**Background**

Spraying contractors and the schools that train their pilots need a small battery-powered multirotor sprayer for terraces, orchards and plots that a tractor can't reach. A crew of two brings it in a van, sets it up at the field's edge and flies many short sorties a day, refilling and changing batteries between them.

**Goals**

- Carry 7 L (7 kg) of spray liquid and discharge at least 3.5 L/min.
- Hover fully loaded for 10 minutes on about 3 kW.
- Turn the rotors at no more than about 3,500 rpm in loaded hover, for noise near farmyards.
- Land under control, heading included, after one rotor stops.
- Pack for transport, and change batteries, without tools.
- Refill from above through a clear opening of at least 40 mm, with nothing but a cap removed.
- Let the crew replace a damaged rotor and its support with hand tools.

**Constraints**

- Take-off mass under 25 kg, the limit of the operators' licence class.
- At most 2.4 m across the turning rotors, to suit the crews' landing mats.
- Packed, it stands on a van floor space of 0.7 x 0.6 m, under 1.5 m of height.
- The electrical system runs at 44.4 V. Crews own chargers for 6-cell lithium packs.
- The full tank and all that carries it stand 2 g.
- A fully loaded touchdown at 1 m/s leaves no lasting bend.
- Outdoor use in rain, dust and sun, with splashes of crop chemicals.
- 200 aircraft a year.
- The maker is a light-metal and plastics workshop. It can't lay up carbon fibre, and makes injection moulds only for small parts that repeat on each aircraft.

# The design

**1. Loads that size the aircraft**

I budget 16.7 kg dry with batteries. With 7 kg of liquid that is 23.7 kg, or 232 N. Three cases govern:
- one rotor's full thrust, 106 N, at the end of its arm
- the liquid at 2 g: 7 x 2 x 9.81 = 137 N
- touchdown at 1 m/s: ½ x 23.7 x 1² = 12 J.

**2. Eight rotors rather than six**

Six 762 mm propellers would also fit in 2.4 m. Their discs total 2.74 m² against 1.96 m² for eight of 559 mm, so they'd hover on some 15% less power. But when one of six stops, its opposite must be throttled back to keep level, and little control of heading remains. Eight keep it. With one stopped and its opposite idle, two rotors of one hand balance four of the other, and together they could lift 2 x 106 + 4 x 53 = 424 N, or some 380 N within the bus's 160 A.

The rotors stand 800 mm from the centre. Neighbours are 612 mm apart, which leaves 53 mm between discs.

Ideal hover power is 232^1.5 / √(2 x 1.2 x 1.96) = 1.6 kW. At 55% overall efficiency that becomes 3 kW.

Each rotor needs 375 W x 0.85 / 366 rad/s = 0.87 N m at 3,500 rpm. The bought direct-drive motor is rated 1.1 N m and peaks at 2.9, so it needs no gearing. Its shaft runs in two 8 x 16 x 5 mm ball bearings.

**3. Arms that fold upward**

Folded down, a blade tip would reach 866 mm below a hinge that is only 435 mm above the ground. Folded sideways, an arm runs into its neighbour's root before it has turned 113°, with its motor still over 0.5 m from the centre, far outside the van space. So they fold up 90°, with the one-piece propellers turned along the arms first.

**4. A fold without play**

Full thrust puts 106 N x 0.586 m = 62 N m on the hinge, in the direction that would fold it. A locking pin 20 mm from the hinge pin would see 3.1 kN, and its clearance would grow 29 times at the motor. Instead a threaded sleeve slides over the joint and wedges on two 1 in 12 cones, one on either side of the hinge. It takes out the play, not the force: about the hinge pin the inner cone has a lever of only 17 mm, so cone and pin may see 62 N m / 17 mm = 3.6 kN. That would bend the root's hinge tongue to 3,600 x 7.5 / 128 mm³, about 210 MPa. 6061 yields at 276, and a factor of 1.3 is too little where a broken tongue can bring the aircraft down. So the roots are 7075, a dearer bar, whose 500 MPa make it 2.4. That sum leaves out repeated load and the tongue's corners, which are drawn sharp and need a radius. The joint must still pass a proof load, then a fatigue test with vibration, as only friction keeps the sleeve tight.

Five and a third turns free the thread, and 34 mm of travel clears the hinge. With the arm upright, the sleeve drops into a notch and holds it.

The arm is 7075 tube, 30 x 1 mm. Where it leaves its socket it sees 106 x 544 / 639 mm³ = 90 MPa and bends about 8 mm. Sleeves and motor mounts are 6061; the sockets, with their thin forks, are 7075 like the roots.

**5. Two thin plates carry the arms**

The roots stand between two 2 mm 7075 plates, 40 mm apart. An arm's moment becomes a pull in one plate and a push in the other: 68 N m / 42 mm = 1.6 kN. A single 4 mm plate has the same mass, but some 300 times less bending stiffness. The hull bears none of this; it keeps the weather out.

**6. A central tank with its mouth outside**

Tanks at the sides would shift the balance if they emptied unevenly. One HDPE bell hangs on the centre line. Its top is only 50 mm under the hull, too close for filling, so a gooseneck brings a 48 mm mouth out to 270 mm from the centre, between two arms. Seen from above, the nearest propeller's disc stays 247 mm clear of its cap.

The tank stands on a base plate held by four 8 mm struts from a rack. Four through-bolted rubber bushes carry the rack, so the unit stays on if the rubber fails.

Two bought 2 L/min diaphragm pumps draw through a strainer, a 12 mm hose and a flow meter. Each feeds one fan nozzle through 8 mm tube.

**7. Landing gear**

Two arched hoops of 7075 tube, 16 x 3 mm, end in lower legs and two skids 480 mm apart. Steel ties take the leg loads into both plates. With a 2 mm wall I estimate that the legs would store about 12 J before they yield if their clamps are rigid, which is no more than the touchdown brings. The 3 mm wall stores (16⁴ - 10⁴) / (16⁴ - 12⁴) = 1.24 times as much, about 15 J, for some 0.14 kg more. If the hoops flex between the clamps, they store more still.

**8. Power and leads**

Two 6-cell, 16 Ah packs in series give 44.4 V and 710 Wh. They lie under a canopy with four quarter-turn latches. Loaded hover draws 3,000 / 44.4 = 68 A at the budgeted mass, and 70 A at the 24.5 kg estimated below.

Every branch has a fuse. The bus has none, since one blown fuse would stop all eight rotors; the flight controller holds it to 160 A. It can't hold back a short ahead of the board, which could set the packs on fire, so each pack's lead needs a fuse that carries 160 A and blows only at a short. Its rating and its place have to be worked out: it must break the packs' short-circuit current at up to 50.4 V, and the packs lie only 21 mm from their plugs. A red loop key in the hull's side opens the bus.

Each arm's leads pass under the hinge pin through an 18 mm way that their plug fits. Folding draws 13 x π/2 = 20 mm from the power leads, so slack lies in waves in the tube.

The speed controllers sit under the motors, cooled by the mounts. Their pods are open for air, so the controllers are potted.

**9. Making 200 a year**

- Plates, rack and base plate: laser-cut, which needs no tooling. Hatch and hatch frame: routed, since ASA melts under a laser.
- Arm roots, sockets and motor mounts: turned and milled. Eight per aircraft makes 1,600 a year of each.
- Lock sleeves: turned, with both cones bored in one chucking.
- Arm, leg and skid tubes: sawn and drilled, the arm tubes' ends also turned. Hoops and struts: bent.
- Canopy and belly: thermoformed ASA with sloping walls for release.
- Pod shells and skid tees: moulded glass-filled nylon, drafted.
- Tank: rotation-moulded, with spin-welded fittings. Filler neck and cap: turned.
- Motors, propellers, packs, pumps, nozzles, sensors, latches, O-rings and tank seals: bought.

**10. Assembly and service**

1. Screw the eight roots and the mast bracket to the lower plate.
2. Fit the belly, leg posts, ties and hangers.
3. Build each motor, controller and pod on the bench. Pin the arm to its root, slide the sleeve on, then bond in the drive.
4. Fit the distribution board from below and plug in the arms.
5. Add flight controller and modules, then close with the deck.
6. Clamp on the legs and close the hatch.
7. Build the spray unit aside and hang it by four screws.
8. Fit batteries, canopy, mast and propellers. The loop key goes in last.

An arm is changed by its hinge pin and two plugs. The power plug lies behind the hatch and the signal plug under the batteries, so the spray unit and the batteries come off first.

**11. Check against the brief**

One need is missed: the model below has no pack fuses, and that holds up its release.

- 7 L: to be tested by filling. I estimate 7.2 L with the gooseneck, which leaves little air space.
- Discharge: to be tested. The pumps are rated 4 L/min together at 48 V; at 44.4 V that falls to about 3.7, and below 42 V, or 3.5 V a cell, to less than the 3.5 needed. Unless the packs stay above that under load, the pumps must be larger or get a regulated supply.
- 10 minutes on 3 kW: to be tested. 80% of 710 Wh lasts 11.4 minutes at 3 kW. At the 24.5 kg estimated below, hover takes (24.5 / 23.7)^1.5 = 1.05 times as much, about 3.1 kW, and they last 10.9 minutes.
- Rotor speed: to be tested. At 24.5 kg each rotor lifts 30 N, and 6,290 x √(30/106) gives about 3,350 rpm.
- One rotor stopped: thrust suffices; control to be tested.
- Packing without tools: to be tested, and eight sleeves and eight propellers take time. The hand torque that frees the cones after a flight isn't known; if it is too high, they need a steeper taper.
- Battery change without tools: met. The canopy has to be lifted some 70 mm and then drawn back, because the satellite receiver overhangs its front edge.
- Filling: met, 48 mm against 40, open from above with only the cap off.
- Arm change with hand tools: to be tested, and slow. The 70 mm flight controller nearly fills the deck's 76 mm window, so four of the eight signal plugs are hard to reach. Before release the window must be widened or those plugs moved.
- Under 25 kg: to be weighed. The parts as drawn come to an estimated 17.4 kg, 0.7 over my budget, so about 24.4 kg loaded. I allow 0.1 kg for the pack fuses, which makes about 24.5 kg. 
- 2.4 m across: met, 2.16 m.
- Packed size: met, 632 x 505 mm and 1,300 mm high, against 700 x 600 and 1,500.
- 44.4 V and 6-cell packs: met.
- 2 g: to be tested by proof load. Each strut carries about 34 N of the liquid's load, which is slight; the base plate and rubber decide.
- Touchdown at 1 m/s: to be tested. With rigid clamps the legs store about 15 J against 12 J, before foam shoes and rubber help. A landing on one skid first, which loads only two legs, has still to be worked out; if they'd yield, the hoops need a larger tube.
- Weather and chemicals: to be tested. Seals at the tank are FKM, and the hull is gasketed and vented.
- 200 a year: the processes above suit it, but the machine hours for 8,000 turned arm parts a year, tubes included, have to be worked out.
- Maker's means: met, as the carbon propellers are bought and only pod shells and skid tees, eight pairs and four per aircraft, need injection moulds.

design.py (build123d, millimetres) builds the pieces and their assembly, and ends with product, the parts list, where each made piece names the folder of its shop programs. Its other words: bodies: what moves as one, the first standing still; joins: how the copies of a body hold; joints: a tree, each at 0 in the pose drawn; stops: copies that meet at the end of a range; cables: drawn only; order: each copy with the way it comes from, and how far; show: about six seconds of the product at work; carries: the load of its use; yearly: how many are made in a year; spec: the ratings, loads, sizes and flows of such a product; drives: what moves each axis; tools: tool points with their payload; balances: it walks, flies, swims or balances. Part 1 of 3:

FILE: design.py
"""Eight-rotor sprayer drone with folding arms and a bell tank. The nose points along +x, as the skids do."""
import math

from build123d import *


# Layout
ARMS, ROTOR_R, ARM_Z = 8, 800, 425
ARM_ANGLES = [360 / ARMS * (k + 0.5) for k in range(ARMS)]
PROP_ANGLES = [150, 130, 138, 165, 140, 160, 95, 105]
TAP_DRILL = {2.5: 2.05, 3: 2.5, 4: 3.3, 6: 5.0}
CLEAR = {2.5: 2.9, 3: 3.4, 4: 4.5, 6: 6.6}
COARSE = {3: 0.5, 4: 0.7, 6: 1.0}
LEAD_IN, PRESS = 0.4, 0.04  # chamfer at a seat, and how much larger a pressed part is
PILOT = 2.3  # for a 2.9 screw that forms its own thread
DRILL_POINT = 118

# Arm root: a square block between the centre plates, with a conical stub and, on top, the hinge tongue; x counts from the hinge
BLOCK, BLOCK_IN, BLOCK_OUT = 40, 140, 186
HINGE_R, HINGE_RISE, HINGE_PIN_D, HINGE_PIN_L = 214, 9.5, 5, 20
STUB_D, NOSE_D, CONE_X, TAPER = 36, 35, -22.5, 12  # both seats of the lock taper 1 in 12
CONE_END = CONE_X + (STUB_D - NOSE_D) * TAPER
GLAND_X, GLAND_W, GLAND_D, MOUTH_RING = BLOCK_OUT + 2 - HINGE_R, 2.65, 32.9, (32.5, 2)  # the O-ring that seals the sleeve's mouth
LUG_R, TONGUE_W, BUSH_D, BUSH_L, RELIEF, BUTT_Z = 6, 12, 7, 10, 7.5, -3
CATCH_W, CATCH_DEPTH = 4, 4  # the notch behind the tongue
CATCH_X, CATCH_Z = -RELIEF - CATCH_W, HINGE_RISE + LUG_R - CATCH_DEPTH
WAY_D, WAY_Z, WAY_EDGE = 18, -6, 0.6  # cable way under the hinge pin, which an XT60 plug passes
WINDOW_IN, WINDOW_OUT, WINDOW_H, WINDOW_R = 146, 175, 26, 7.5
DUCT_R, DUCT_L, DUCT_W = 160, 26, 15  # cable duct down through root and lower plate
ROOT_SCREWS = [(r, y) for r in (151, 169) for y in (-14, 14)]

# Arm socket, and the lock sleeve, which its thread wedges on a cone on either side of the hinge
TUBE_SEAT, SLOT_W, SLOT_DEPTH, CHEEK_RUN, CHEEK_Z, CHEEK_R, SOCKET_PIN, PIN_SINK = 9, 12.2, 6.15, 5, 7, 5, 15, 5.7
LOCK_D, LOCK_PITCH, THREAD_X, THREAD_END, TAIL_X, TAIL_D = NOSE_D, 1.5, 19, 30, 31, 33.2
SLEEVE_D, SLEEVE_L, SLEEVE_GAP = 40, 75, 1
MOUTH_D, SLEEVE_BORE, NUT_AT, NUT_L, NUT_RELIEF = 36.2, 35.1, 49, 8.5, 2.5
LIP_D, LIP_L, LIP_GLAND_W, LIP_RING = 30.4, 5.5, 2.15, (29.5, 1.5)  # the O-ring that brakes the sleeve on the tube
LIP_GLAND_D, LIP_GLAND_X = LIP_RING[0] + 2 * LIP_RING[1], SLEEVE_L - (LIP_L + LIP_GLAND_W) / 2
SLEEVE_R = BLOCK_OUT + SLEEVE_GAP
SOCKET_L = SLEEVE_R + SLEEVE_L - LIP_L - SLEEVE_GAP - HINGE_R
RING_AT, RING_W, RING_DEPTH = 68, 2, 0.5
FOLD = 90  # upward

# Arm tube and motor mount; x counts from the motor's axis
TUBE_D, TUBE_WALL, GLUE_GAP, PIN_D, PIN_HEAD, PIN_L = 30, 1, 0.3, 3, 5.2, 4
SPIGOT_END, COLLAR_X, FLATS_X, HEAD_X, TAPER_X, TIP_X, MOUNT_PIN = -80, -46, -36.5, -36, 31, 43, -62
HEAD_D, TIP_W, MOUNT_BORE, BORE_END, EXIT_W = 40, 16, 23, -41, 14
SEAT_Z, UNDER_Z, PAD_L, PAD_W, PAD_POCKET = 9, 3, 46, 39, 0.8
SPIGOT_D = TUBE_D - 2 * TUBE_WALL - GLUE_GAP
TUBE_R = HINGE_R + TUBE_SEAT
TUBE_L = ROTOR_R + COLLAR_X - TUBE_R
TUBE_LEAD_ANGLE = 15  # lead-in for the sleeve's O-ring to ISO 3601-2

# An arm's leads, and the slit rubber plugs that clamp them on either side of the hinge
LEAD_D, SIGNAL_D, PHASE_D, LEAD_R, LEAD_Z, SIGNAL_AT = 3.5, 2.2, 2.6, DUCT_R - 3, -3.5, (4.2, -8)
CLAMP_T, CLAMP_GRIP, LEAD_GRIP, CLAMP_SLIT = 3, 0.6, 0.3, 0.5

# Motor: 6215 outrunner, 24 slots, 28 poles; z counts from its seat
MOTOR_D, MOTOR_H, CAN_Z, BELL_Z, MOTOR_PCD, SHAFT_D = 68.6, 36, 7, 26, 30, 8
STACK_D, STACK_Z, STACK_H, SLOTS, POLES, BEARING_ZS = 62, 9.5, 15, 24, 28, (2.5, 21)

# Speed controller, face down under the mount
ESC_D, ESC_L, ESC_T, ESC_SCREW_X, WIRE_HOLE = 68, 62, 1.6, 27, 3
PHASE_PADS = [(-12, 28), (0, 28), (12, 28)]  # on the board
SUPPLY_PADS = [(-11.5, -28.6), (-18, -23.2)]  # plus and minus
LOBE_R, CAN_W, CANS = 40.5, 10.6, [(-3.4, -18.9), (10.4, -18.9), (-1, -30.2), (12.8, -30.2)]  # the capacitors, and the board's lobe for them
ESC_SIGNAL, ESC_LAMP = (-26, -10), (26, -10)
POT_RIM, POT_H, POT_BACK, POT_SKIN, POT_DOME = 0.6, 5.5, 2, 1, (7, 11, 9)  # the resin round the board

# Motor pod
POD_D, POD_TOP, POD_BOTTOM, POD_RIM_D, POD_FOOT_D, POD_WALL, POD_OPENING = 95, 26, 20, 76, 79, 2, 71.5
NECK_D, NECK_X, NECK_BORE = 34.4, -56, 30.4
POD_SCREW_R, POD_SCREW_ANGLES, POD_SEAT_Z, POD_VENTS, POD_DRAIN = 39.5, (0, 130, 230), 1, 6, 6
DRAFT = 1

# Carbon propeller, 22 x 7.4 inch: radius, chord and thickness of each station
PROP_PITCH, HUB_D, HUB_H, HUB_PCD, ROOT_BLEND = 188, 30, 7, 19, 70
BLADE = [(0, 22, 4.4), (20, 23, 4.4), (40, 30, 4.4), (60, 41, 4.4), (80, 49, 4.4), (100, 52, 4.3), (120, 51.5, 4.1), (140, 49.5, 3.8),
         (160, 46.5, 3.5), (180, 43, 3.2), (200, 39, 2.9), (220, 34.5, 2.6), (240, 29.5, 2.3), (260, 23, 2.0), (279.5, 12, 1.6)]
FOIL = [(0, 0, 0), (0.03, 0.33, -0.2), (0.12, 0.6, -0.27), (0.3, 0.73, -0.27), (0.55, 0.62, -0.2), (0.8, 0.35, -0.13)]  # along the chord: back and face
TRAILING_EDGE, WASHER_D, WASHER_T = 0.8, 28, 2

PLATE_T, PLATE_A, PLATE_CORNER = 2, 166, 55
LOWER_Z, DECK_Z = ARM_Z - BLOCK / 2 - PLATE_T, ARM_Z + BLOCK / 2
FLOOR_Z, DECK_TOP = LOWER_Z + PLATE_T, DECK_Z + PLATE_T

# Hull: half widths over the flats of the octagon
HULL_A, HULL_CORNER, HULL_WALL = 176, 65, 2
BELLY_Z, BAND_Z, TOP_Z, BAND_DRAFT, BELLY_SLOPE, CANOPY_SLOPE, CANOPY_EDGE = 368, 390, 520, 3, 32, 30, 10
GASKET_A, GASKET_W, GASKET_T, GASKET_SQUEEZE = 177.5, 7, 5, 1.6
CANOPY_Z = DECK_Z + GASKET_T - GASKET_SQUEEZE
SEAL_W, SEAL_T, SEAL_R, SEAL_SQUEEZE = 4, 8, 176.5, 1.3
NOTCH_W, NOTCH_Z = BLOCK + 2 * (SEAL_W - SEAL_SQUEEZE), FLOOR_Z - SEAL_W + SEAL_SQUEEZE
HATCH_D, HATCH_OPENING, HATCH_PCD, HATCH_SCREW_COUNT, HATCH_SEAL_T = 224, 204, 214, 12, 3  # in the belly's floor, under the distribution board
FRAME_BORE, FRAME_T, FRAME_PILOT, FRAME_Z = 190, 8, 6.3, BELLY_Z + HULL_WALL + 0.2  # the hatch's frame, bonded to the floor

# Batteries and electronics
PACK_L, PACK_W, PACK_H, PACK_PAD, STRAP_X, STRAP_W, STRAP_T = 190, 76, 65, 1, 55, 25, 1.5
BAY_L, BUMPER_D, BUMPER_TAPER, POST_D, POST_L = 198, 18, 3, 8, 57  # the packs lie between the foam sleeves of four posts
DECK_WINDOW = (76, 120)  # access to the flight controller
CANOPY_POSTS = [(side * (BAY_L + BUMPER_D) / 2, y) for side in (-1, 1) for y in (-56, 56)]
LATCH_D, LATCH_H, CUP_D, CANOPY_HOLE, LATCH_SHANK, CROSS_PIN, BAIL_R, BAIL_D = 16, 3.2, 8, 8.5, 4, (2, 7.6), 12, 3  # quarter-turn latches
LATCH_NECK, RETAINER_D, RETAINER_T, RETAINER_SQUEEZE, RECEPTACLE_D, RECEPTACLE_ROOF = 6.5, 14, 1.5, 0.3, 12, 3
RECEPTACLE_Z = RETAINER_SQUEEZE - RETAINER_T - HULL_WALL
INLET_X, INLET_Y, INLET_W, INLET_L, INLET_POLES, INLET_SCREWS = 124, 27, 16, 34, 16, 44  # QS10
KEY_Z, KEY_W, KEY_H, KEY_WALL, KEY_ROOF, KEY_REACH, KEY_HOOD = 425, 56, 34, 4, 8, 28, 12  # the isolator in the left side of the band
KEY_SCREWS = [(x, HULL_A - 20) for x in (-18, 18)]
POLE_IN, POLE_OUT = INLET_Y - INLET_POLES / 2, INLET_Y + INLET_POLES / 2
PDB_D, PDB_T, PDB_GAP, PDB_SCREW_R, PDB_INLET, INLET_HOLE = 150, 2, 10, 64, (56, 8), 5
PDB_Z = LOWER_Z - PDB_GAP
OUTLET_R, OUTLET_L, PLUG_L, PLUG_W, PLUG_H, PLUG_POLES = 60, 17, 16, 16, 8.4, 7.2  # XT60
POLE_R, POLE_HOLE = OUTLET_R + 1.6, 2.7
PLUG_Z = PDB_Z - PDB_T - PLUG_H / 2
FC_W, FC_H, FC_PAD, MODULE_Y, MODULE_L, MODULE_W, MODULE_H, RISER_Y = 70, 18, 4, 84, 50, 36, 18, 114
MAST_X, MAST_Y, MAST_D, MAST_Z, PUCK_Z, PUCK_D = 187, -30, 10, 445, 584, 46
FOOT_W, FOOT_T, FOOT_SEAT, FOOT_WAY, FOOT_BORE, FOOT_Z = 20, 16, 28, 8, 6.5, 421
FOOT_H = MAST_Z + FOOT_SEAT - FLOOR_Z
BRACKET_X, BRACKET_END, BEDDING = 152, MAST_X - FOOT_T / 2, 0.2
FOOT_SCREWS = [(y, z) for y in (-6.5, 6.5) for z in (6, 32)]
BRACKET_SCREWS = [(BRACKET_X + 6, MAST_Y + y) for y in (-5, 5)]
WHIP_X, WHIP_Z, WHIP_TOP, WHIP_SEAL = -42, 425, 495, 1.5
VENT_AT, TRUNK_AT, CAMERA_GROMMET = (0, -130), (-147, 0), (147, 0)
GROMMET_HOLE = 12

# Landing gear
LEG_D, LEG_WALL, HOOP_WALL, LEG_X, TRACK, HOOP_Z, HOOP_R = 16, 1.5, 3, 128, 480, 355, 150
COUPLER_D, COUPLER_L, COUPLER_Z, COUPLER_LAND, COUPLER_PIN = 21, 72, 162, 2, 17
SKID_L, SHOE_D, SHOE_L, SHOE_END = 624, 25, 156, 4
SKID_Z = SHOE_D / 2
TEE_D, TEE_L, TEE_H, TEE_FLOOR, TEE_PIN = 21.5, 30, 32, 10.5, 23
HOOP_END = COUPLER_Z + COUPLER_LAND / 2
LEG_L = COUPLER_Z - COUPLER_LAND / 2 - SKID_Z - TEE_FLOOR
SADDLE_Y, SADDLE_L, SADDLE_W, SADDLE_SCREW, SADDLE_GAP, CAP_H = 76, 32, 16, 12, 0.5, 14.5
SHANK_IN, SHANK_W, LEDGE = 18, 18, 5  # the post's shank stands inboard of the hoop
COLLAR_W, COLLAR_SQUEEZE = 3, 1  # foam between the shank and the belly

# Tank and its cage
BASE_Z, RACK_Z, CAGE_T, RACK_R, BASE_D, LUG_W = 93, 303, 3, 138, 274, 16
TANK_Z, RACK_TOP = BASE_Z + CAGE_T, RACK_Z + CAGE_T
TANK_R, BAND_R, BAND_H, STEP, SHOULDER_R, SHOULDER_H, CROWN_R, TANK_H = 135, 127, 44, 2.5, 97, 142, 45, 201.5
TANK_WALL, TANK_CORNER, SUMP_D, SUMP_DEPTH, SPIGOT_R, SPIGOT_TOP = 3, 7, 72, 5, 30, 220
PANEL_W, PANEL_Z, PANEL_PROUD, PANEL_ANGLE = 62, 8, 2, 225
PORT_H, PORT_HOLE, PORT_FLANGE, PORT_LIP, PORT_DEPTH, PLUG_ANGLES, OUTLET_ANGLE = 25, 25, 34, 2.5, 6.5, (160, 290), 8
PORT_THREAD, PORT_PITCH, PORT_SEAL_T, PORT_SQUEEZE, STOPPER_D, STOPPER_H, WING_H, WING_T = 20, 1.5, 1.5, 0.25, 26, 2.5, 10, 4
# The gooseneck that brings the filler out from under the hull, opposite the gauge panel
SPOUT_ANGLE, SPOUT_D, SPOUT_START, SPOUT_SLOPE, SPOUT_R, SPOUT_BEND, SPOUT_TOP, SPOUT_BLEND = PANEL_ANGLE - 180, 56, (70, 102), 15, 270, 50, 202, 6
FILLER_D, FILLER_PITCH, FILLER_BORE, FILLER_H, SKIRT_D, SKIRT_H, SHOULDER_T, RELIEF_D, RELIEF_W = 60, 4, 48, 22, 63, 7, 2, 55, 6
FILLER_CAP_D, FILLER_CAP_H, FILLER_CAP_TOP, CAP_RELIEF = 67, 22, 3, 4
FILLER_SEAL_T, FILLER_SQUEEZE, CUSHION_T, FINGER_L = 2, 0.3, 8, 120
# Each damper is a rubber bush above the rack and a ring below it, on a through screw
HANGER_R, HANGER_D, HANGER_ANGLES, TOMMY_D, TOMMY_Z = 125, 10, (60, 120, 240, 300), 3, 21
DAMPER_D, DAMPER_H, DAMPER_RING, DAMPER_NECK, DAMPER_BORE, DAMPER_WASHER, DAMPER_SQUEEZE = 20, 13.5, 7.5, 12, 8, 1.5, 0.4
HANGER_Z, KEEPER_Z = RACK_TOP + DAMPER_H + DAMPER_WASHER, RACK_Z - DAMPER_RING - DAMPER_WASHER
HANGER_L = LOWER_Z - HANGER_Z
STRUT_ANGLES = (27, 135, 225, 315)  # the first stands beside the gooseneck
STRUT_D, STRUT_LEAN, STRUT_END, STRUT_BEND = 8, 12, 16, 32
STRUT_RUN = (RACK_Z - TANK_Z - 2 * STRUT_END - 2 * STRUT_BEND * math.sin(math.radians(STRUT_LEAN))) / math.cos(math.radians(STRUT_LEAN))
STRUT_FOOT_R = HANGER_R + STRUT_RUN * math.sin(math.radians(STRUT_LEAN)) + 2 * STRUT_BEND * (1 - math.cos(math.radians(STRUT_LEAN)))
DIAGONALS = (45, 135, 225, 315)

# On the rack; the pumps, the meter and the plug are placed along the 45 degree diagonal and to its left
PUMP_ROWS, PUMP_SCREWS, PUMP_AXIS, PUMP_PORT = (54, 88), (-28, 26), 17, 7.5
HOSE_D, FITTING_D = 8, 13  # delivery tube and its push-in fittings
METER_AT, JUNCTION_AT = (96, -22), (-92, 45)
NOZZLE_Y, NOZZLE_SCREW, NOZZLE_FLANGE = 62, 12, 3.5
BOOM_X, BOOM_L, BOOM_W, BOOM_T, BOOM_SCREWS, CAMERA_X, CAMERA_SCREW = 98, 180, 14, 6, (106, 124), 265, 7
CAMERA_SOCKET, CAMERA_PLUG = (5, -18), (8, 16)
VIDEO_AT, RADAR_TOP, STEM_FLATS, STEM_D = (96, -56), 294, 7, 8.1

BASED = (Align.CENTER, Align.CENTER, Align.MIN)
HUNG = (Align.CENTER, Align.CENTER, Align.MAX)
ALONG = (Align.MIN, Align.CENTER, Align.CENTER)


def tan(angle):
    return math.tan(math.radians(angle))


def polar(r, angle, across=0):
    """The point r along a direction and so far to its left."""
    c, s = math.cos(math.radians(angle)), math.sin(math.radians(angle))
    return r * c - across * s, r * s + across * c


def diagonal(along, left):
    return polar(along, DIAGONALS[0], left)


def octagon(apothem, corner):
    with BuildSketch() as outline:
        RegularPolygon(apothem, ARMS, major_radius=False, rotation=ARM_ANGLES[0])
        fillet(outline.vertices(), corner)
    return outline.sketch


def sector(inner, outer, start, end, web, corner):
    """A window between two radii and two spokes of the width web."""
    with BuildSketch() as window:
        Circle(outer)
        Circle(inner, mode=Mode.SUBTRACT)
        Polygon((0, 0), polar(3 * outer, start), polar(3 * outer, (start + end) / 2), polar(3 * outer, end), align=None, mode=Mode.INTERSECT)
        for angle in (start, end):
            with Locations(Rot(0, 0, angle) * Pos(outer / 2, 0)):
                Rectangle(outer + 2, web, mode=Mode.SUBTRACT)
        fillet(window.vertices(), corner)
    return window.sketch


def turned(profile, axis=Axis.Z):
    """A solid of revolution from its (radius, length) corners."""
    with BuildPart() as body:
        with BuildSketch(Plane.XZ):
            Polygon(*(profile if axis == Axis.Z else [(x, r) for r, x in profile]), align=None)
        revolve(axis=axis)
    return body.part


def band_x(z):
    """How far the belly's upright band stands from the centre at that height."""
    return HULL_A - (DECK_Z - z) * tan(BAND_DRAFT)


# ---------------------------------------------------------------- Hull and frame

def canopy_body(inset):
    with BuildPart() as body:
        slant = inset / math.cos(math.radians(CANOPY_SLOPE))
        extrude(octagon(HULL_A - slant, HULL_CORNER - slant), TOP_Z - CANOPY_Z - inset, taper=CANOPY_SLOPE)
        fillet(body.faces().sort_by(Axis.Z)[-1].edges(), CANOPY_EDGE - inset)
    return body.part


def make_canopy():
    with BuildPart() as canopy:
        add(canopy_body(0))
        add(canopy_body(HULL_WALL), mode=Mode.SUBTRACT)
        with Locations(*[(x, y, TOP_Z - CANOPY_Z) for x, y in CANOPY_POSTS]):
            Hole(CANOPY_HOLE / 2)
    return canopy.part


def belly_body(inset):
    """The belly as a solid, its rim at z = 0."""
    knee = DECK_Z - BAND_Z - inset * tan((BELLY_SLOPE + BAND_DRAFT) / 2)
    with BuildPart() as body:
        extrude(octagon(HULL_A - inset, HULL_CORNER - inset), knee, dir=(0, 0, -1), taper=BAND_DRAFT)
        drawn = inset + knee * tan(BAND_DRAFT)
        extrude(Pos(0, 0, -knee) * octagon(HULL_A - drawn, HULL_CORNER - drawn), DECK_Z - BELLY_Z - inset - knee, dir=(0, 0, -1), taper=BELLY_SLOPE)
        fillet(body.edges().filter_by(lambda e: abs(e.center().Z + knee) < 0.01), 14 - inset)
        fillet(body.faces().sort_by(Axis.Z)[0].edges(), 6 - inset)
    return body.part


LEG_SEATS = [Location((sx * LEG_X, sy * SADDLE_Y, HOOP_Z), (0, 0, 90 - 90 * sx)) for sx in (1, -1) for sy in (1, -1)]
SHANKS = [(sx * (LEG_X - SHANK_IN), sy * SADDLE_Y) for sx in (1, -1) for sy in (1, -1)]
SHANK_SLOT = (SHANK_W + 2 * (COLLAR_W - COLLAR_SQUEEZE), SADDLE_W + 2 * (COLLAR_W - COLLAR_SQUEEZE), 3)
HANGERS = [polar(HANGER_R, angle) for angle in HANGER_ANGLES]
FLOOR_HOLES = [(at, GROMMET_HOLE + 2) for at in HANGERS] + [(at, GROMMET_HOLE) for at in (VENT_AT, TRUNK_AT, CAMERA_GROMMET)] + [((0, 0), HATCH_OPENING)]
HATCH_SCREWS = [polar(HATCH_PCD / 2, 360 * k / HATCH_SCREW_COUNT) for k in range(HATCH_SCREW_COUNT)]
WHIP_SEAT = Location((WHIP_X, -band_x(WHIP_Z), WHIP_Z), (90 + BAND_DRAFT, 0, 0))
WHIP_HOLE = 6.5
# Notches in the rim: direction, offset, width and floor. The mast's bracket and the isolator's stand in the last two
NOTCHES = [*[(angle, 0, NOTCH_W, NOTCH_Z) for angle in ARM_ANGLES], (0, MAST_Y, FOOT_W + 2 * BEDDING, FLOOR_Z), (90, 0, KEY_W + 2 * BEDDING, DECK_Z - KEY_H)]


def make_belly_shell():
    with BuildPart() as belly:
        add(belly_body(0))
        add(belly_body(HULL_WALL), mode=Mode.SUBTRACT)
        for angle, across, width, floor in NOTCHES:
            with Locations(Rot(0, 0, angle) * Pos(HULL_A + 4, across)):
                Box(24, width, DECK_Z - floor, align=HUNG, mode=Mode.SUBTRACT)
        with BuildSketch(Plane.XY.offset(BELLY_Z - DECK_Z)):
            with Locations(*SHANKS):
                RectangleRounded(*SHANK_SLOT)
            for at, d in FLOOR_HOLES:
                with Locations(at):
                    Circle(d / 2)
            with Locations(*HATCH_SCREWS):
                Circle(PILOT / 2)
        extrude(amount=HULL_WALL + 1, mode=Mode.SUBTRACT)
        with Locations(Pos(0, 0, -DECK_Z) * WHIP_SEAT):
            Cylinder(WHIP_HOLE / 2, 4 * HULL_WALL, mode=Mode.SUBTRACT)
    return belly.part


def ring(outer, inner, thickness):
    with BuildPart() as cut:
        with BuildSketch():
            Circle(outer / 2)
            Circle(inner / 2, mode=Mode.SUBTRACT)
        extrude(amount=thickness)
    return cut.part


def make_hatch():
    with BuildPart() as hatch:
        with BuildSketch():
            Circle(HATCH_D / 2)
            with Locations(*HATCH_SCREWS):
                Circle(CLEAR[3] / 2, mode=Mode.SUBTRACT)
        extrude(amount=HULL_WALL)
    return hatch.part


def make_hatch_frame():
    with BuildPart() as frame:
        add(ring(HATCH_D, FRAME_BORE, FRAME_T))
        with Locations(*HATCH_SCREWS):
            Cylinder(PILOT / 2, FRAME_PILOT, align=BASED, mode=Mode.SUBTRACT)
    return frame.part


def make_hatch_seal():  # it lies in the floor's opening, inside the screws
    return ring(HATCH_OPENING - 1, FRAME_BORE + 1, HATCH_SEAL_T)


def make_leg_seal():
    with BuildPart() as seal:
        with BuildSketch():
            RectangleRounded(SHANK_W + 2 * COLLAR_W, SADDLE_W + 2 * COLLAR_W, 4)
            Rectangle(SHANK_W, SADDLE_W, mode=Mode.SUBTRACT)
        extrude(amount=COLLAR_W)
    return seal.part


def make_canopy_gasket():
    corner = HULL_CORNER + GASKET_A - HULL_A
    with BuildPart() as gasket:
        with BuildSketch():
            add(octagon(GASKET_A, corner))
            add(octagon(GASKET_A - GASKET_W, corner - GASKET_W), mode=Mode.SUBTRACT)
        extrude(amount=GASKET_T)
    return gasket.part


def make_root_seal():
    with BuildPart() as seal:
        with BuildSketch():
            with Locations((0, -SEAL_W / 2)):
                Rectangle(BLOCK + 2 * SEAL_W, BLOCK + SEAL_W)
            Rectangle(BLOCK, BLOCK, mode=Mode.SUBTRACT)
        extrude(amount=SEAL_T)
    return seal.part


FRAME_SCREWS = [polar(r, angle, y) for angle in ARM_ANGLES for r, y in ROOT_SCREWS]
PDB_SCREWS = [polar(PDB_SCREW_R, angle) for angle in DIAGONALS]
BUS_GROMMETS = [(INLET_X, side * POLE_OUT) for side in (1, -1)]


def centre_plate():
    """What both centre plates share: the outline, and screw holes of roots, leg ties and mast bracket."""
    with BuildSketch() as plate:
        add(octagon(PLATE_A, PLATE_CORNER))
        for places, d in ((FRAME_SCREWS, 4.3), (SHANKS, CLEAR[6]), (BRACKET_SCREWS, CLEAR[3])):
            with Locations(*places):
                Circle(d / 2, mode=Mode.SUBTRACT)
    return plate.sketch


def make_lower_plate():
    with BuildPart() as plate:
        with BuildSketch():
            add(centre_plate())
            with PolarLocations(LEAD_R, ARMS, ARM_ANGLES[0]):
                SlotOverall(DUCT_L, DUCT_W, mode=Mode.SUBTRACT)
            for places, d in ((HANGERS, CLEAR[4]), (PDB_SCREWS, CLEAR[3]), ([*BUS_GROMMETS, CAMERA_GROMMET], GROMMET_HOLE)):
                with Locations(*places):
                    Circle(d / 2, mode=Mode.SUBTRACT)
            with Locations((0, RISER_Y + 8), (0, -RISER_Y - 8)):
                RectangleRounded(50, 32, 8, mode=Mode.SUBTRACT)  # leads between the board and the modules
            with Locations((-MODULE_Y - 14, 0)):
                RectangleRounded(80, 44, 10, mode=Mode.SUBTRACT)
            with Locations((MODULE_Y - 8, 0)):
                RectangleRounded(44, 40, 10, mode=Mode.SUBTRACT)
            with PolarLocations(92, 4, DIAGONALS[0]):
                RectangleRounded(30, 56, 10, mode=Mode.SUBTRACT)
        extrude(amount=PLATE_T)
    return plate.part


INLET_SCREW_PLACES = [(INLET_X, side * INLET_Y + end * INLET_SCREWS / 2) for side in (1, -1) for end in (1, -1)]


def make_deck():
    with BuildPart() as deck:
        with BuildSketch():
            add(centre_plate())
            RectangleRounded(*DECK_WINDOW, 12, mode=Mode.SUBTRACT)
            with Locations((0, 118), (0, -118)):
                RectangleRounded(56, 52, 10, mode=Mode.SUBTRACT)
            with Locations((-124, 0)):
                RectangleRounded(52, 56, 10, mode=Mode.SUBTRACT)
            with PolarLocations(HANGER_R + 8, 4, DIAGONALS[0]):
                RectangleRounded(38, 28, 10, mode=Mode.SUBTRACT)
            with GridLocations(2 * STRAP_X, 2 * PACK_W + STRAP_T, 2, 2):
                SlotOverall(STRAP_W + 5, 4, mode=Mode.SUBTRACT)
            with GridLocations(2 * STRAP_X + 40, 64, 2, 2):
                SlotOverall(52, 20, rotation=90, mode=Mode.SUBTRACT)
            with Locations((INLET_X, INLET_Y), (INLET_X, -INLET_Y)):
                RectangleRounded(INLET_W + 0.6, INLET_L + 0.6, 3, mode=Mode.SUBTRACT)
            for places, d in ((CANOPY_POSTS, CLEAR[4]), (INLET_SCREW_PLACES + KEY_SCREWS, CLEAR[3])):
                with Locations(*places):
                    Circle(d / 2, mode=Mode.SUBTRACT)
        extrude(amount=PLATE_T)
    return deck.part


POST_THREAD, POST_DRILL = 11, 15


def tapped_post(d, length):
    """A round post with an M4 thread in each end."""
    with BuildPart() as post:
        Cylinder(d / 2, length, align=BASED)
        chamfer(post.edges().filter_by(GeomType.CIRCLE), 0.4)
        for end in (Location(), Location((0, 0, length), (180, 0, 0))):
            with Locations(end):
                Cylinder(4 / 2, POST_THREAD, align=BASED, mode=Mode.SUBTRACT)
                Cylinder(TAP_DRILL[4] / 2, POST_DRILL, align=BASED, mode=Mode.SUBTRACT)
    return post.part


def make_canopy_post():  # also the batteries' end stop
    return tapped_post(POST_D, POST_L)


def make_hanger():
    with BuildPart() as hanger:
        add(tapped_post(HANGER_D, HANGER_L))
        with Locations((0, 0, TOMMY_Z)):  # for a tommy bar
            Cylinder(TOMMY_D / 2, 2 * HANGER_D, rotation=(0, 90, 0), mode=Mode.SUBTRACT)
    return hanger.part


def pad(length, width, thickness):
    with BuildPart() as cut:
        with BuildSketch():
            RectangleRounded(length, width, 4)
        extrude(amount=thickness)
    return cut.part


def make_battery_pad():  # it covers all of the deck under the packs
    with BuildPart() as mat:
        with BuildSketch():
            RectangleRounded(BAY_L - 2, 2 * PACK_W - 1, 4)
            RectangleRounded(*[side - 2 for side in DECK_WINDOW], 11, mode=Mode.SUBTRACT)
        extrude(amount=PACK_PAD)
    return mat.part


def make_damping_pad():
    return pad(FC_W - 6, FC_W - 6, FC_PAD)


MAST_SEAT_D, FOOT_WAY_L, FOOT_WAY_Z = MAST_D + 0.2, FOOT_T - 4, FOOT_Z + 2.5 - FLOOR_Z


def make_mast_foot():
    """It stands on z = 0, level with the lower plate's top. The receiver's lead comes in from behind and turns up into the mast."""
    with BuildPart() as foot:
        Box(FOOT_T, FOOT_W, FOOT_H, align=BASED)
        with Locations((0, 0, FOOT_H)):
            Hole(MAST_SEAT_D / 2, FOOT_SEAT)
        with Locations((0, 0, FOOT_H - FOOT_SEAT)):
            CounterSinkHole(FOOT_BORE / 2, MAST_SEAT_D / 2, FOOT_H - FOOT_SEAT - FOOT_WAY_Z, counter_sink_angle=DRILL_POINT)
        with BuildSketch(Plane.YZ.offset(-FOOT_T / 2)):
            with Locations((0, FOOT_WAY_Z)):
                Circle(FOOT_WAY / 2)
        extrude(amount=FOOT_WAY_L, mode=Mode.SUBTRACT)
        with BuildSketch(Plane.YZ):
            with Locations(*FOOT_SCREWS):
                Circle(CLEAR[3] / 2)
        extrude(amount=FOOT_T, both=True, mode=Mode.SUBTRACT)
    return foot.part


BRACKET_THREAD, BRACKET_DRILL = 10, 12
BRACKET_TAPS = [*[Location((0, y, z), (0, 90, 0)) for y, z in FOOT_SCREWS],
                *[Location((x - BRACKET_END, y - MAST_Y, z), (turn, 0, 0)) for x, y in BRACKET_SCREWS for z, turn in ((BLOCK, 0), (0, 180))]]


def make_mast_bracket():
    """A block between the centre plates, as the arm roots are, so that the shell doesn't bear the mast. Its outer face lies at x = 0."""
    with BuildPart() as bracket:
        Box(BRACKET_END - BRACKET_X, FOOT_W, BLOCK, align=(Align.MAX, Align.CENTER, Align.MIN))
        with Locations((0, 0, FOOT_WAY_Z)):
            Cylinder(FOOT_WAY / 2, 2 * BLOCK, rotation=(0, 90, 0), mode=Mode.SUBTRACT)
        with Locations(*BRACKET_TAPS):
            Hole(3 / 2, BRACKET_THREAD)
            Hole(TAP_DRILL[3] / 2, BRACKET_DRILL)
    return bracket.part


def make_isolator_bracket():
    """It hangs under the deck and fills a notch of the band, under a hood against the rain. Its outer face lies at y = 0, its top at z = 0."""
    with BuildPart() as bracket:
        with BuildSketch(Plane.YZ):
            Polygon((0, 0), (-KEY_REACH, 0), (-KEY_REACH, -KEY_ROOF), (-KEY_WALL - 3, -KEY_ROOF), (-KEY_WALL, -KEY_ROOF - 3), (-KEY_WALL, -KEY_H), (0, -KEY_H),
                    (0, -KEY_ROOF), (KEY_HOOD, -KEY_ROOF - 1), (KEY_HOOD, 1 - KEY_ROOF), (0, 4 - KEY_ROOF), align=None)
        extrude(amount=KEY_W / 2, both=True)
        with BuildSketch(Plane.XZ):
            with Locations((0, KEY_Z - DECK_Z)):
                RectangleRounded(INLET_L + 0.6, INLET_W + 0.6, 3)
                with GridLocations(INLET_SCREWS, 0, 2, 1):
                    Circle(CLEAR[3] / 2)
        extrude(amount=KEY_REACH, mode=Mode.SUBTRACT)
        with Locations(*[(x, y - HULL_A) for x, y in KEY_SCREWS]):
            Hole(PILOT / 2)
    return bracket.part


def tube(d, wall, length, pins=(), through=True):
    """A tube along x, with upright pin holes through both walls, or the upper one only."""
    with BuildPart() as body:
        with BuildSketch(Plane.YZ):
            Circle(d / 2)
            Circle(d / 2 - wall, mode=Mode.SUBTRACT)
        extrude(amount=length)
        for x in pins:
            with Locations((x, 0, d)):
                Cylinder(PIN_D / 2, 2 * d if through else d, align=HUNG, mode=Mode.SUBTRACT)
    return body.part


MAST_L, MAST_WALL = PUCK_Z - MAST_Z, 1


def make_mast():
    return tube(MAST_D, MAST_WALL, MAST_L)


# ---------------------------------------------------------------- Arm

def lug(width):
    """A hinge lug: it is centred on the plane x = 0 and is round about the pin."""
    with BuildPart() as body:
        with Locations((0, 0, HINGE_RISE)):
            Cylinder(LUG_R, width, rotation=(90, 0, 0))
    return body.part


def make_arm_root():
    """The hinge lies at x = 0. The open arm lies on the butt face under the pin, the folded one on the tongue's top, with its sleeve in the notch behind."""
    face, stub, nose = BLOCK_OUT - HINGE_R, STUB_D / 2, NOSE_D / 2
    with BuildPart() as root:
        add(turned([(0, face), (stub, face), (stub, GLAND_X), (GLAND_D / 2, GLAND_X), (GLAND_D / 2, GLAND_X + GLAND_W), (stub, GLAND_X + GLAND_W),
                    (stub, CONE_X), (nose, CONE_END), (nose, 0), (0, 0)], Axis.X))
        with Locations((BLOCK_IN - HINGE_R, 0, 0)):
            Box(BLOCK_OUT - BLOCK_IN, BLOCK, BLOCK, align=ALONG)
        with Locations(Location((0, 0, WAY_Z), (0, 90, 0))):
            CounterSinkHole(WAY_D / 2, WAY_D / 2 + WAY_EDGE, counter_sink_angle=90)
        for x, z in ((-RELIEF, BUTT_Z), (CATCH_X, CATCH_Z)):
            with Locations((x, 0, z)):
                Box(BLOCK, BLOCK, BLOCK, align=(Align.MIN, Align.CENTER, Align.MIN), mode=Mode.SUBTRACT)
        with Locations((-RELIEF, 0, HINGE_RISE)):
            Box(RELIEF, TONGUE_W, 2 * LUG_R, align=ALONG)
        add(lug(TONGUE_W))
        with BuildSketch(Plane.XZ):
            with Locations(((WINDOW_IN + WINDOW_OUT) / 2 - HINGE_R, 0)):
                RectangleRounded(WINDOW_OUT - WINDOW_IN, WINDOW_H, WINDOW_R)
            with Locations((0, HINGE_RISE)):
                Circle(BUSH_D / 2)
        extrude(amount=BLOCK, both=True, mode=Mode.SUBTRACT)
        with BuildSketch():
            with Locations((DUCT_R - HINGE_R, 0)):
                SlotOverall(DUCT_L, DUCT_W)
            with Locations(*[(r - HINGE_R, y) for r, y in ROOT_SCREWS]):
                Circle(4 / 2)
        extrude(amount=BLOCK, both=True, mode=Mode.SUBTRACT)
        with Locations(Location((0, TONGUE_W / 2, HINGE_RISE), (-90, 0, 0))):
            CounterSinkHole(BUSH_D / 2, BUSH_D / 2 + LEAD_IN, counter_sink_angle=90)
    return root.part


def tail_d(x):
    """The diameter of the socket's cone, so far from the hinge."""
    return TAIL_D - (x - TAIL_X) / TAPER


def make_arm_socket():
    """The hinge lies at x = 0. Outside it has a pilot, the lock's thread and a cone; the tube is bonded and pinned in it."""
    nose, bore = NOSE_D / 2, (TUBE_D + GLUE_GAP) / 2
    with BuildPart() as socket:
        add(lug(HINGE_PIN_L))
        add(turned([(0, -LUG_R), (nose, -LUG_R), (nose, LUG_R), (0, LUG_R)], Axis.X), mode=Mode.INTERSECT)
        add(turned([(0, 0), (nose, 0), (nose, THREAD_END), (TAIL_D / 2, TAIL_X), (tail_d(SOCKET_L) / 2, SOCKET_L),
                    (bore + LEAD_IN, SOCKET_L), (bore, SOCKET_L - LEAD_IN), (bore, TUBE_SEAT), (0, TUBE_SEAT)], Axis.X))
        with BuildSketch(Plane.YZ.offset(CHEEK_RUN)):  # flats for the pin's ends
            with Locations(*[(side * (HINGE_PIN_L / 2 + CHEEK_R), CHEEK_Z + nose / 2) for side in (1, -1)]):
                SlotCenterToCenter(nose, 2 * CHEEK_R, rotation=90)
        extrude(amount=-BLOCK, mode=Mode.SUBTRACT)
        with Locations((SLOT_DEPTH, 0, WAY_Z)):
            Box(3 * LUG_R, SLOT_W, BLOCK, align=(Align.MAX, Align.CENTER, Align.MIN), mode=Mode.SUBTRACT)
        with Locations(Location((0, 0, WAY_Z), (0, 90, 0))):
            Cylinder(WAY_D / 2, TUBE_SEAT + 1, align=BASED, mode=Mode.SUBTRACT)
            Cone(WAY_D / 2 + WAY_EDGE, WAY_D / 2 - WAY_EDGE, 2 * WAY_EDGE, align=BASED, mode=Mode.SUBTRACT)
        with Locations((0, 0, HINGE_RISE)):
            Cylinder(HINGE_PIN_D / 2 - 0.01, BLOCK, rotation=(90, 0, 0), mode=Mode.SUBTRACT)
        with Locations((SOCKET_PIN, 0, nose)):
            CounterSinkHole(PIN_D / 2, PIN_SINK / 2, nose, counter_sink_angle=90)
    return socket.part


# The sleeve's two seats, as diameters and distances from its mouth; they are bored in one chucking
MOUTH_SEAT = [(d, HINGE_R + CONE_X + (STUB_D - d) * TAPER - SLEEVE_R) for d in (MOUTH_D, SLEEVE_BORE)]
TAIL_SEAT = [(tail_d(SLEEVE_R + x - HINGE_R), x) for x in (NUT_AT + NUT_L + NUT_RELIEF, SLEEVE_L - LIP_L)]


def make_lock_sleeve():
    """Screwed in, it sits without play on the cones of root and socket, and bears the arm's bending. Its grip is knurled; cones, thread and O-rings are greased."""
    r = SLEEVE_D / 2
    outside = [(r - 0.3, 0), (r, 0.3), (r, RING_AT), (r - RING_DEPTH, RING_AT), (r - RING_DEPTH, RING_AT + RING_W), (r, RING_AT + RING_W), (r, SLEEVE_L - 1), (r - 1, SLEEVE_L)]
    inside = [(MOUTH_D + 2 * LEAD_IN, 0), (MOUTH_D, LEAD_IN), *MOUTH_SEAT, (SLEEVE_BORE, NUT_AT), (LOCK_D, NUT_AT), (LOCK_D, NUT_AT + NUT_L), (SLEEVE_BORE, NUT_AT + NUT_L),
              (SLEEVE_BORE, NUT_AT + NUT_L + NUT_RELIEF), *TAIL_SEAT, (LIP_D, SLEEVE_L - LIP_L),
              (LIP_D, LIP_GLAND_X), (LIP_GLAND_D, LIP_GLAND_X), (LIP_GLAND_D, LIP_GLAND_X + LIP_GLAND_W), (LIP_D, LIP_GLAND_X + LIP_GLAND_W), (LIP_D, SLEEVE_L)]
    return turned(outside + [(d / 2, x) for d, x in inside[::-1]], Axis.X)


TUBE_PINS = (SOCKET_PIN - TUBE_SEAT, ROTOR_R + MOUNT_PIN - TUBE_R)


def make_arm_tube():
    """The sleeve is pushed on over its outer end. Both ends are turned alike, so that it goes into the drill jig either way round."""
    with BuildPart() as arm:
        add(tube(TUBE_D, TUBE_WALL, TUBE_L, TUBE_PINS, through=False))
        for k in (0, -1):
            end = arm.faces().sort_by(Axis.X)[k]
            chamfer(end.outer_wire().edges(), LEAD_IN, angle=90 - TUBE_LEAD_ANGLE, reference=end)
    return arm.part


MOTOR_SCREWS = [polar(MOTOR_PCD / 2, angle) for angle in DIAGONALS]
MOUNT_PROFILE = [(SPIGOT_D / 2 - 0.5, SPIGOT_END), (SPIGOT_D / 2, SPIGOT_END + 0.5), (SPIGOT_D / 2, COLLAR_X), (TUBE_D / 2, COLLAR_X), (TUBE_D / 2, HEAD_X),
                 (HEAD_D / 2, HEAD_X), (HEAD_D / 2, TIP_X)]


def make_motor_mount():
    """A spigot in the tube, and a flat tongue with the motor on top and its controller beneath."""
    with BuildPart() as mount:
        add(turned([*MOUNT_PROFILE, (0, TIP_X), (0, BORE_END), (MOUNT_BORE / 2, BORE_END), (MOUNT_BORE / 2, SPIGOT_END)], Axis.X))
        for z, side in ((SEAT_Z, Align.MIN), (UNDER_Z, Align.MAX)):
            with Locations((FLATS_X, 0, z)):
                Box(POD_D, 2 * HEAD_D, HEAD_D, align=(Align.MIN, Align.CENTER, side), mode=Mode.SUBTRACT)
        with Locations((0, 0, UNDER_Z + PAD_POCKET)):
            Box(PAD_L + 1, 2 * HEAD_D, 2, align=HUNG, mode=Mode.SUBTRACT)
        with BuildSketch(Plane.XY.offset(UNDER_Z)):  # the leads come out under the tongue
            with Locations((HEAD_X, 0)):
                SlotCenterToCenter(2 * (HEAD_X - BORE_END), EXIT_W)
        extrude(amount=-HEAD_D, mode=Mode.SUBTRACT)
        with Locations(*[Location((x, y, UNDER_Z + PAD_POCKET), (180, 0, 0)) for x, y in MOTOR_SCREWS]):
            CounterSinkHole(CLEAR[4] / 2, 9 / 2, counter_sink_angle=90)
        with Locations((MOUNT_PIN, 0)):
            Cylinder(PIN_D / 2, HEAD_D, align=BASED, mode=Mode.SUBTRACT)
        with BuildSketch():
            with Locations((-ESC_SCREW_X, 0), (ESC_SCREW_X, 0)):
                Circle(3 / 2)
            with Locations((POD_SCREW_R, 0)):
                Circle(CLEAR[3] / 2)
            for side in (1, -1):  # the corners are cut back to clear the pod
                Polygon((TAPER_X, side * HEAD_D / 2), (TIP_X, side * TIP_W / 2), (TIP_X, side * HEAD_D / 2), align=None)
        extrude(amount=HEAD_D, both=True, mode=Mode.SUBTRACT)
    return mount.part


def slit_hole(d, angle):
    """A lead's hole in a clamp, slit to the edge that way, so that the lead goes in with its plug on."""
    with BuildSketch() as hole:
        Circle(d / 2)
        with PolarLocations(DUCT_W / 2, 1, angle):
            Rectangle(DUCT_W, CLAMP_SLIT)
    return hole.sketch


def make_duct_cable_clamp():
    with BuildPart() as clamp:
        with BuildSketch():
            SlotOverall(DUCT_L + CLAMP_GRIP, DUCT_W + CLAMP_GRIP)
            for side in (1, -1):
                with Locations((LEAD_R - DUCT_R, side * PLUG_POLES / 2)):
                    add(slit_hole(LEAD_D - LEAD_GRIP, side * 90), mode=Mode.SUBTRACT)
        extrude(amount=CLAMP_T)
    return clamp.part


def make_mount_cable_clamp():
    with BuildPart() as clamp:
        with BuildSketch():
            Circle((MOUNT_BORE + CLAMP_GRIP) / 2)
            for side in (1, -1):
                with Locations((side * PLUG_POLES / 2, LEAD_Z)):
                    add(slit_hole(LEAD_D - LEAD_GRIP, 90 - side * 90), mode=Mode.SUBTRACT)
            with Locations(SIGNAL_AT):
                add(slit_hole(SIGNAL_D, -60), mode=Mode.SUBTRACT)
        extrude(amount=CLAMP_T)
    return clamp.part


def make_thermal_pad():
    return pad(PAD_L, PAD_W, 1)


def controller_outline(over=0):
    """A disc with two flats, and a lobe that passes the pod's last boss."""
    r, past = ESC_D / 2 + over, POD_SCREW_ANGLES[-1]
    with BuildSketch() as outline:
        Circle(LOBE_R + over)
        Polygon((0, 0), polar(r, past), polar(r, past, 2 * ESC_D), (2 * ESC_D, 0), align=None, mode=Mode.INTERSECT)
        Circle(r)
        Rectangle(ESC_L + 2 * over, 2 * ESC_D, mode=Mode.INTERSECT)
    return outline.sketch


def make_speed_controller():
    with BuildPart() as board:
        with BuildSketch():
            add(controller_outline())
            with Locations((-ESC_SCREW_X, 0), (ESC_SCREW_X, 0)):
                Circle(3.2 / 2, mode=Mode.SUBTRACT)
            with Locations(*PHASE_PADS, *SUPPLY_PADS):
                Circle(WIRE_HOLE / 2, mode=Mode.SUBTRACT)
        extrude(amount=ESC_T)
    return board.part


def make_distribution_board():
    with BuildPart() as board:
        with BuildSketch():
            Circle(PDB_D / 2)
            with Locations(*PDB_SCREWS):
                Circle(3.2 / 2, mode=Mode.SUBTRACT)
            with Locations(*[(PDB_INLET[0], side * PDB_INLET[1]) for side in (1, -1)]):
                Circle(INLET_HOLE / 2, mode=Mode.SUBTRACT)
            with Locations(*[polar(POLE_R, angle, side * PLUG_POLES / 2) for angle in ARM_ANGLES for side in (1, -1)]):
                Circle(POLE_HOLE / 2, mode=Mode.SUBTRACT)
        extrude(amount=PDB_T)
    return board.part


def pod_half(side, inset, reach=0):
    """The solid of the pod above (1) or below (-1) the arm's axis, inset from its skin; reach runs its neck on outward."""
    high, rim = (POD_TOP, POD_RIM_D / 2) if side > 0 else (POD_BOTTOM, POD_FOOT_D / 2)
    skin = Edge.make_tangent_arc((POD_D / 2, 0), (-tan(2), side), (rim, side * high))
    with BuildPart() as half:
        with BuildSketch(Plane.XZ) as profile:
            with Locations(skin.arc_center):
                Circle(skin.radius - inset)
            Rectangle(2 * skin.arc_center.X, POD_D)
            with Locations((POD_D / 2, side * (high - inset) / 2)):
                Rectangle(POD_D, high - inset, mode=Mode.INTERSECT)
            if side < 0:
                fillet(profile.vertices().group_by(Axis.Y)[0].sort_by(Axis.X)[-1], 5 - inset)
        revolve(axis=Axis.Z)
        neck = NECK_D / 2 - (NECK_D - NECK_BORE) / 2 * inset / POD_WALL
        with BuildSketch(Plane.YZ.offset(-POD_OPENING / 4), mode=Mode.PRIVATE) as section:
            Circle(neck)
            split(bisect_by=Plane.XZ, keep=Keep.BOTTOM if side > 0 else Keep.TOP)
        extrude(section.sketch, -NECK_X - POD_OPENING / 4 + reach, dir=(-1, 0, 0))
        if not reach:
            split(bisect_by=Plane((NECK_X, 0, 0), z_dir=(1, 0, -side * tan(2))))
    return half.part


POD_SCREWS = [polar(POD_SCREW_R, angle) for angle in POD_SCREW_ANGLES]


def cone(d, z0, z1):
    """A drafted post, d across at z0, that narrows toward z1."""
    narrow = d / 2 - abs(z1 - z0) * tan(DRAFT)
    return turned([(0, z0), (d / 2, z0), (narrow, z1), (0, z1)])


def pod_bosses(side, d, z0, z1):
    """Screw bosses from the shell's roof or floor at z0 to z1, each tied to the wall by a rib."""
    with BuildPart() as bosses:
        for angle in POD_SCREW_ANGLES:
            with Locations(Rot(0, 0, angle) * Pos(POD_SCREW_R, 0)):
                add(cone(d, z0, z1))
            with BuildSketch(Plane.XY.offset(z0)):
                with Locations(Rot(0, 0, angle) * Pos(POD_SCREW_R + 5, 0)):
                    Rectangle(10, d / 2)
            extrude(amount=abs(z1 - z0), dir=(0, 0, -side), taper=DRAFT)
        add(pod_half(side, POD_WALL / 2), mode=Mode.INTERSECT)
    return bosses.part


def make_pod_cowl():
    with BuildPart() as cowl:
        add(pod_half(1, 0))
        add(pod_half(1, POD_WALL, 5), mode=Mode.SUBTRACT)
        add(pod_bosses(1, 6.6, POD_TOP, SEAT_Z))
        Cylinder(POD_OPENING / 2, POD_D, mode=Mode.SUBTRACT)
        with Locations(*POD_SCREWS):
            add(cone(2.5, SEAT_Z, SEAT_Z + 10), mode=Mode.SUBTRACT)
    return cowl.part


def bowl_wells():
    """The wells in which the pod's screws are sunk."""
    with BuildPart() as wells:
        with Locations(*POD_SCREWS):
            add(cone(6.8, -POD_BOTTOM - 1, POD_SEAT_Z))
    return wells.part


def make_pod_bowl():
    with BuildPart() as bowl:
        add(pod_half(-1, 0))
        add(pod_half(-1, POD_WALL, 5), mode=Mode.SUBTRACT)
        add(pod_bosses(-1, 9.8, -POD_BOTTOM, 0))
        for at, angle in zip(POD_SCREWS, POD_SCREW_ANGLES):  # the first boss ends under the mount's tongue
            with Locations(at):
                add(cone(9, 0, UNDER_Z))
                if angle:
                    add(cone(6.4, UNDER_Z, SEAT_Z))
        add(bowl_wells(), mode=Mode.SUBTRACT)
        with Locations(*POD_SCREWS):
            add(cone(3.5, POD_SEAT_Z, SEAT_Z), mode=Mode.SUBTRACT)
        with BuildSketch(Plane.XY.offset(-POD_BOTTOM)):  # cooling air and drain
            Circle(POD_DRAIN / 2)
            with PolarLocations(23, POD_VENTS, 30):
                SlotOverall(16, 4)
        extrude(amount=POD_WALL, mode=Mode.SUBTRACT)
    return bowl.part


def blade_slope(r):
    """Rise over run of the chord: true pitch outboard, eased to nothing at the hub."""
    ease = min(max(abs(r) - HUB_D / 2, 0) / (ROOT_BLEND - HUB_D / 2), 1)
    return PROP_PITCH / (2 * math.pi * max(abs(r), ROOT_BLEND)) * math.sin(ease * math.pi / 2) ** 2


def blade(hand):
    """The blade along +x; hand 1 lifts when it turns anticlockwise, seen from above."""
    sections = []
    for r, chord, thick in BLADE:
        def spot(along, high):
            y = (0.5 - along) * chord
            return Vector(r, hand * y, HUB_H / 2 - 1 + y * blade_slope(r) + high)
        back = [spot(along, up * thick) for along, up, _ in FOIL]
        face = [spot(along, down * thick) for along, _, down in FOIL[1:]]
        ends = spot(1, TRAILING_EDGE / 2), spot(1, -TRAILING_EDGE / 2)
        sections.append(Wire([Edge.make_spline([ends[0], *back[::-1], *face, ends[1]]), Edge.make_line(ends[1], ends[0])]))
    return Solid.make_loft(sections)


HUB_BORE = SHAFT_D + 0.04
HUB_SCREWS = [(-HUB_PCD / 2, 0), (HUB_PCD / 2, 0)]

def propeller(hand):
    with BuildPart() as prop:
        with PolarLocations(0, 2):
            add(blade(hand))
        Cylinder(HUB_D / 2, HUB_H, align=BASED)
        with Locations(*HUB_SCREWS):
            Hole(CLEAR[4] / 2)
        Hole(HUB_BORE / 2)
    return prop.part


def make_propeller_ccw():
    return propeller(1)


def make_propeller_cw():
    return propeller(-1)


def make_hub_washer():
    with BuildPart() as washer:
        with BuildSketch():
            Circle(WASHER_D / 2)
            with Locations(*HUB_SCREWS):
                Circle(CLEAR[4] / 2, mode=Mode.SUBTRACT)
        extrude(amount=WASHER_T)
    return washer.part


# ---------------------------------------------------------------- Landing gear

def saddle_profile():
    """The leg post from the side, about the hoop's axis; +x is outboard."""
    top, shoulder = LOWER_Z - HOOP_Z, BELLY_Z - HOOP_Z
    near, far = -SHANK_IN + SHANK_W / 2, -SHANK_IN - SHANK_W / 2
    with BuildSketch() as profile:
        Polygon((far - LEDGE, SADDLE_GAP), (SADDLE_L / 2, SADDLE_GAP), (SADDLE_L / 2, shoulder), (near, shoulder), (near, top), (far, top), (far, shoulder), (far - LEDGE, shoulder), align=None)
        Circle(LEG_D / 2, mode=Mode.SUBTRACT)
    return profile.sketch


def make_leg_post():
    with BuildPart() as post:
        extrude(Plane.XZ * saddle_profile(), SADDLE_W / 2, both=True)
        with Locations((-SHANK_IN, 0, LOWER_Z - HOOP_Z)):
            Cylinder(6 / 2, 16, align=HUNG, mode=Mode.SUBTRACT)
            Cylinder(TAP_DRILL[6] / 2, 20, align=HUNG, mode=Mode.SUBTRACT)
        with Locations((-SADDLE_SCREW, 0, SADDLE_GAP), (SADDLE_SCREW, 0, SADDLE_GAP)):
            Cylinder(4 / 2, 11, align=BASED, mode=Mode.SUBTRACT)
            Cylinder(TAP_DRILL[4] / 2, 14, align=BASED, mode=Mode.SUBTRACT)
    return post.part


def cap_profile():
    with BuildSketch() as profile:
        with Locations((0, -SADDLE_GAP)):
            Rectangle(SADDLE_L, CAP_H - SADDLE_GAP, align=(Align.CENTER, Align.MAX))
        Circle(LEG_D / 2, mode=Mode.SUBTRACT)
    return profile.sketch


def make_leg_cap():
    with BuildPart() as cap:
        extrude(Plane.XZ * cap_profile(), SADDLE_W / 2, both=True)
        with Locations((-SADDLE_SCREW, 0, 0), (SADDLE_SCREW, 0, 0)):
            Cylinder(CLEAR[4] / 2, 4 * CAP_H, mode=Mode.SUBTRACT)
    return cap.part


HOOP_DROP = HOOP_Z - HOOP_END
HOOP_PIN = COUPLER_PIN - COUPLER_LAND / 2


def make_leg_hoop():
    """Two arched legs in one tube; the middle of its top is the origin."""
    with BuildPart() as hoop:
        with BuildLine(Plane.YZ) as path:
            FilletPolyline((-TRACK / 2, -HOOP_DROP), (-TRACK / 2, 0), (TRACK / 2, 0), (TRACK / 2, -HOOP_DROP), radius=HOOP_R)
        with BuildSketch(Plane((0, -TRACK / 2, -HOOP_DROP))):
            Circle(LEG_D / 2)
            Circle(LEG_D / 2 - HOOP_WALL, mode=Mode.SUBTRACT)
        sweep(path=path.line)
        with Locations(*[(0, side * TRACK / 2, HOOP_PIN - HOOP_DROP) for side in (1, -1)]):
            Cylinder(PIN_D / 2, 2 * LEG_D, rotation=(0, 90, 0), mode=Mode.SUBTRACT)
    return hoop.part


def make_leg_coupler():
    r, bore, end, land = COUPLER_D / 2, (LEG_D + GLUE_GAP) / 2, COUPLER_L / 2, COUPLER_LAND / 2
    half = [(LEG_D / 2 - LEG_WALL, land), (bore, land), (bore, end - LEAD_IN), (bore + LEAD_IN, end), (r - 1, end), (r, end - 1)]
    with BuildPart() as coupler:
        add(turned(half + [(x, -z) for x, z in half[::-1]]))
        with Locations((0, 0, COUPLER_PIN), (0, 0, -COUPLER_PIN)):
            Cylinder(PIN_D / 2, 2 * COUPLER_D, rotation=(0, 90, 0), mode=Mode.SUBTRACT)
    return coupler.part


LEG_PINS = (TEE_PIN - TEE_FLOOR, LEG_L - HOOP_PIN)


def make_lower_leg():
    return tube(LEG_D, LEG_WALL, LEG_L, LEG_PINS)


SKID_PINS = (SKID_L / 2 - LEG_X, SKID_L / 2 + LEG_X)


def make_skid():
    return tube(LEG_D, LEG_WALL, SKID_L, SKID_PINS)


TEE_BORE, CORE_DRAFT = LEG_D + GLUE_GAP, 0.5


def skid_core(end, reach=TEE_L):
    """One half of the tee's bore for the skid, drawn toward that end."""
    return turned([(0, 0), (TEE_BORE / 2, 0), (TEE_BORE / 2 + reach * tan(CORE_DRAFT), end * reach), (0, end * reach)], Axis.X)


def make_skid_tee(drilled=True):
    r = TEE_D / 2
    with BuildPart() as tee:
        Cylinder(r, TEE_L, rotation=(0, 90, 0))
        with BuildSketch():
            Circle(r - 0.15)
        extrude(amount=TEE_H, taper=CORE_DRAFT + 0.1)
        add([skid_core(1), skid_core(-1)], mode=Mode.SUBTRACT)
        with BuildSketch(Plane.XY.offset(TEE_FLOOR)):
            Circle(TEE_BORE / 2)
        extrude(amount=TEE_H, taper=-CORE_DRAFT - 0.1, mode=Mode.SUBTRACT)
        if drilled:
            Cylinder(PIN_D / 2, 2 * TEE_D, rotation=(90, 0, 0), mode=Mode.SUBTRACT)
            with Locations((0, 0, TEE_PIN)):
                Cylinder(PIN_D / 2, 2 * TEE_D, rotation=(0, 90, 0), mode=Mode.SUBTRACT)
    return tee.part


SHOE_BORE = LEG_D - 0.6


def make_skid_shoe():
    with BuildPart() as shoe:
        Cylinder(SHOE_D / 2, SHOE_L, align=BASED)
        fillet(shoe.edges().sort_by(Axis.Z)[-1], 6)
        fillet(shoe.edges().sort_by(Axis.Z)[0], 2)
        Cylinder(SHOE_BORE / 2, SHOE_L - SHOE_END, align=BASED, mode=Mode.SUBTRACT)
    return shoe.part


# ---------------------------------------------------------------- Tank and cage

TANK_LEAN = math.degrees(math.atan2(TANK_R - BAND_R, BAND_H))


def tank_profile(inset=0):
    """Half of the tank's section, closed as it leaves the mould."""
    neck, top = SPIGOT_R, SPIGOT_TOP
    with BuildSketch() as profile:
        with BuildLine():
            wall = Polyline((TANK_R, 0), (BAND_R, BAND_H), (BAND_R - STEP, BAND_H + STEP), (SHOULDER_R, SHOULDER_H))
            TangentArc(wall @ 1, (CROWN_R, TANK_H), tangent=wall % 1)
            Polyline((CROWN_R, TANK_H), (neck, TANK_H), (neck, top), (-neck, top), (-neck, -SUMP_DEPTH), (SUMP_D / 2 - 2 * SUMP_DEPTH, -SUMP_DEPTH), (SUMP_D / 2, 0), (TANK_R, 0))
        make_face()
        fillet([profile.vertices().sort_by(Axis.X)[-1], profile.vertices().group_by(Axis.Y)[-1].sort_by(Axis.X)[-1]], TANK_CORNER)
        if inset:
            offset(amount=-inset)
        split(bisect_by=Plane.YZ)
    return profile.sketch


def gooseneck(inset=0):
    (r, z), top = SPOUT_START, SPOUT_TOP - inset
    with BuildPart() as neck:
        with BuildLine(Plane.XZ) as path:
            FilletPolyline((SPOUT_R, top), (SPOUT_R, z + (SPOUT_R - r) * tan(SPOUT_SLOPE)), SPOUT_START, radius=SPOUT_BEND)
        with BuildSketch(Plane.XY.offset(top)):
            with Locations((SPOUT_R, 0)):
                Circle(SPOUT_D / 2 - inset)
        sweep(path=path.line)
    return neck.part
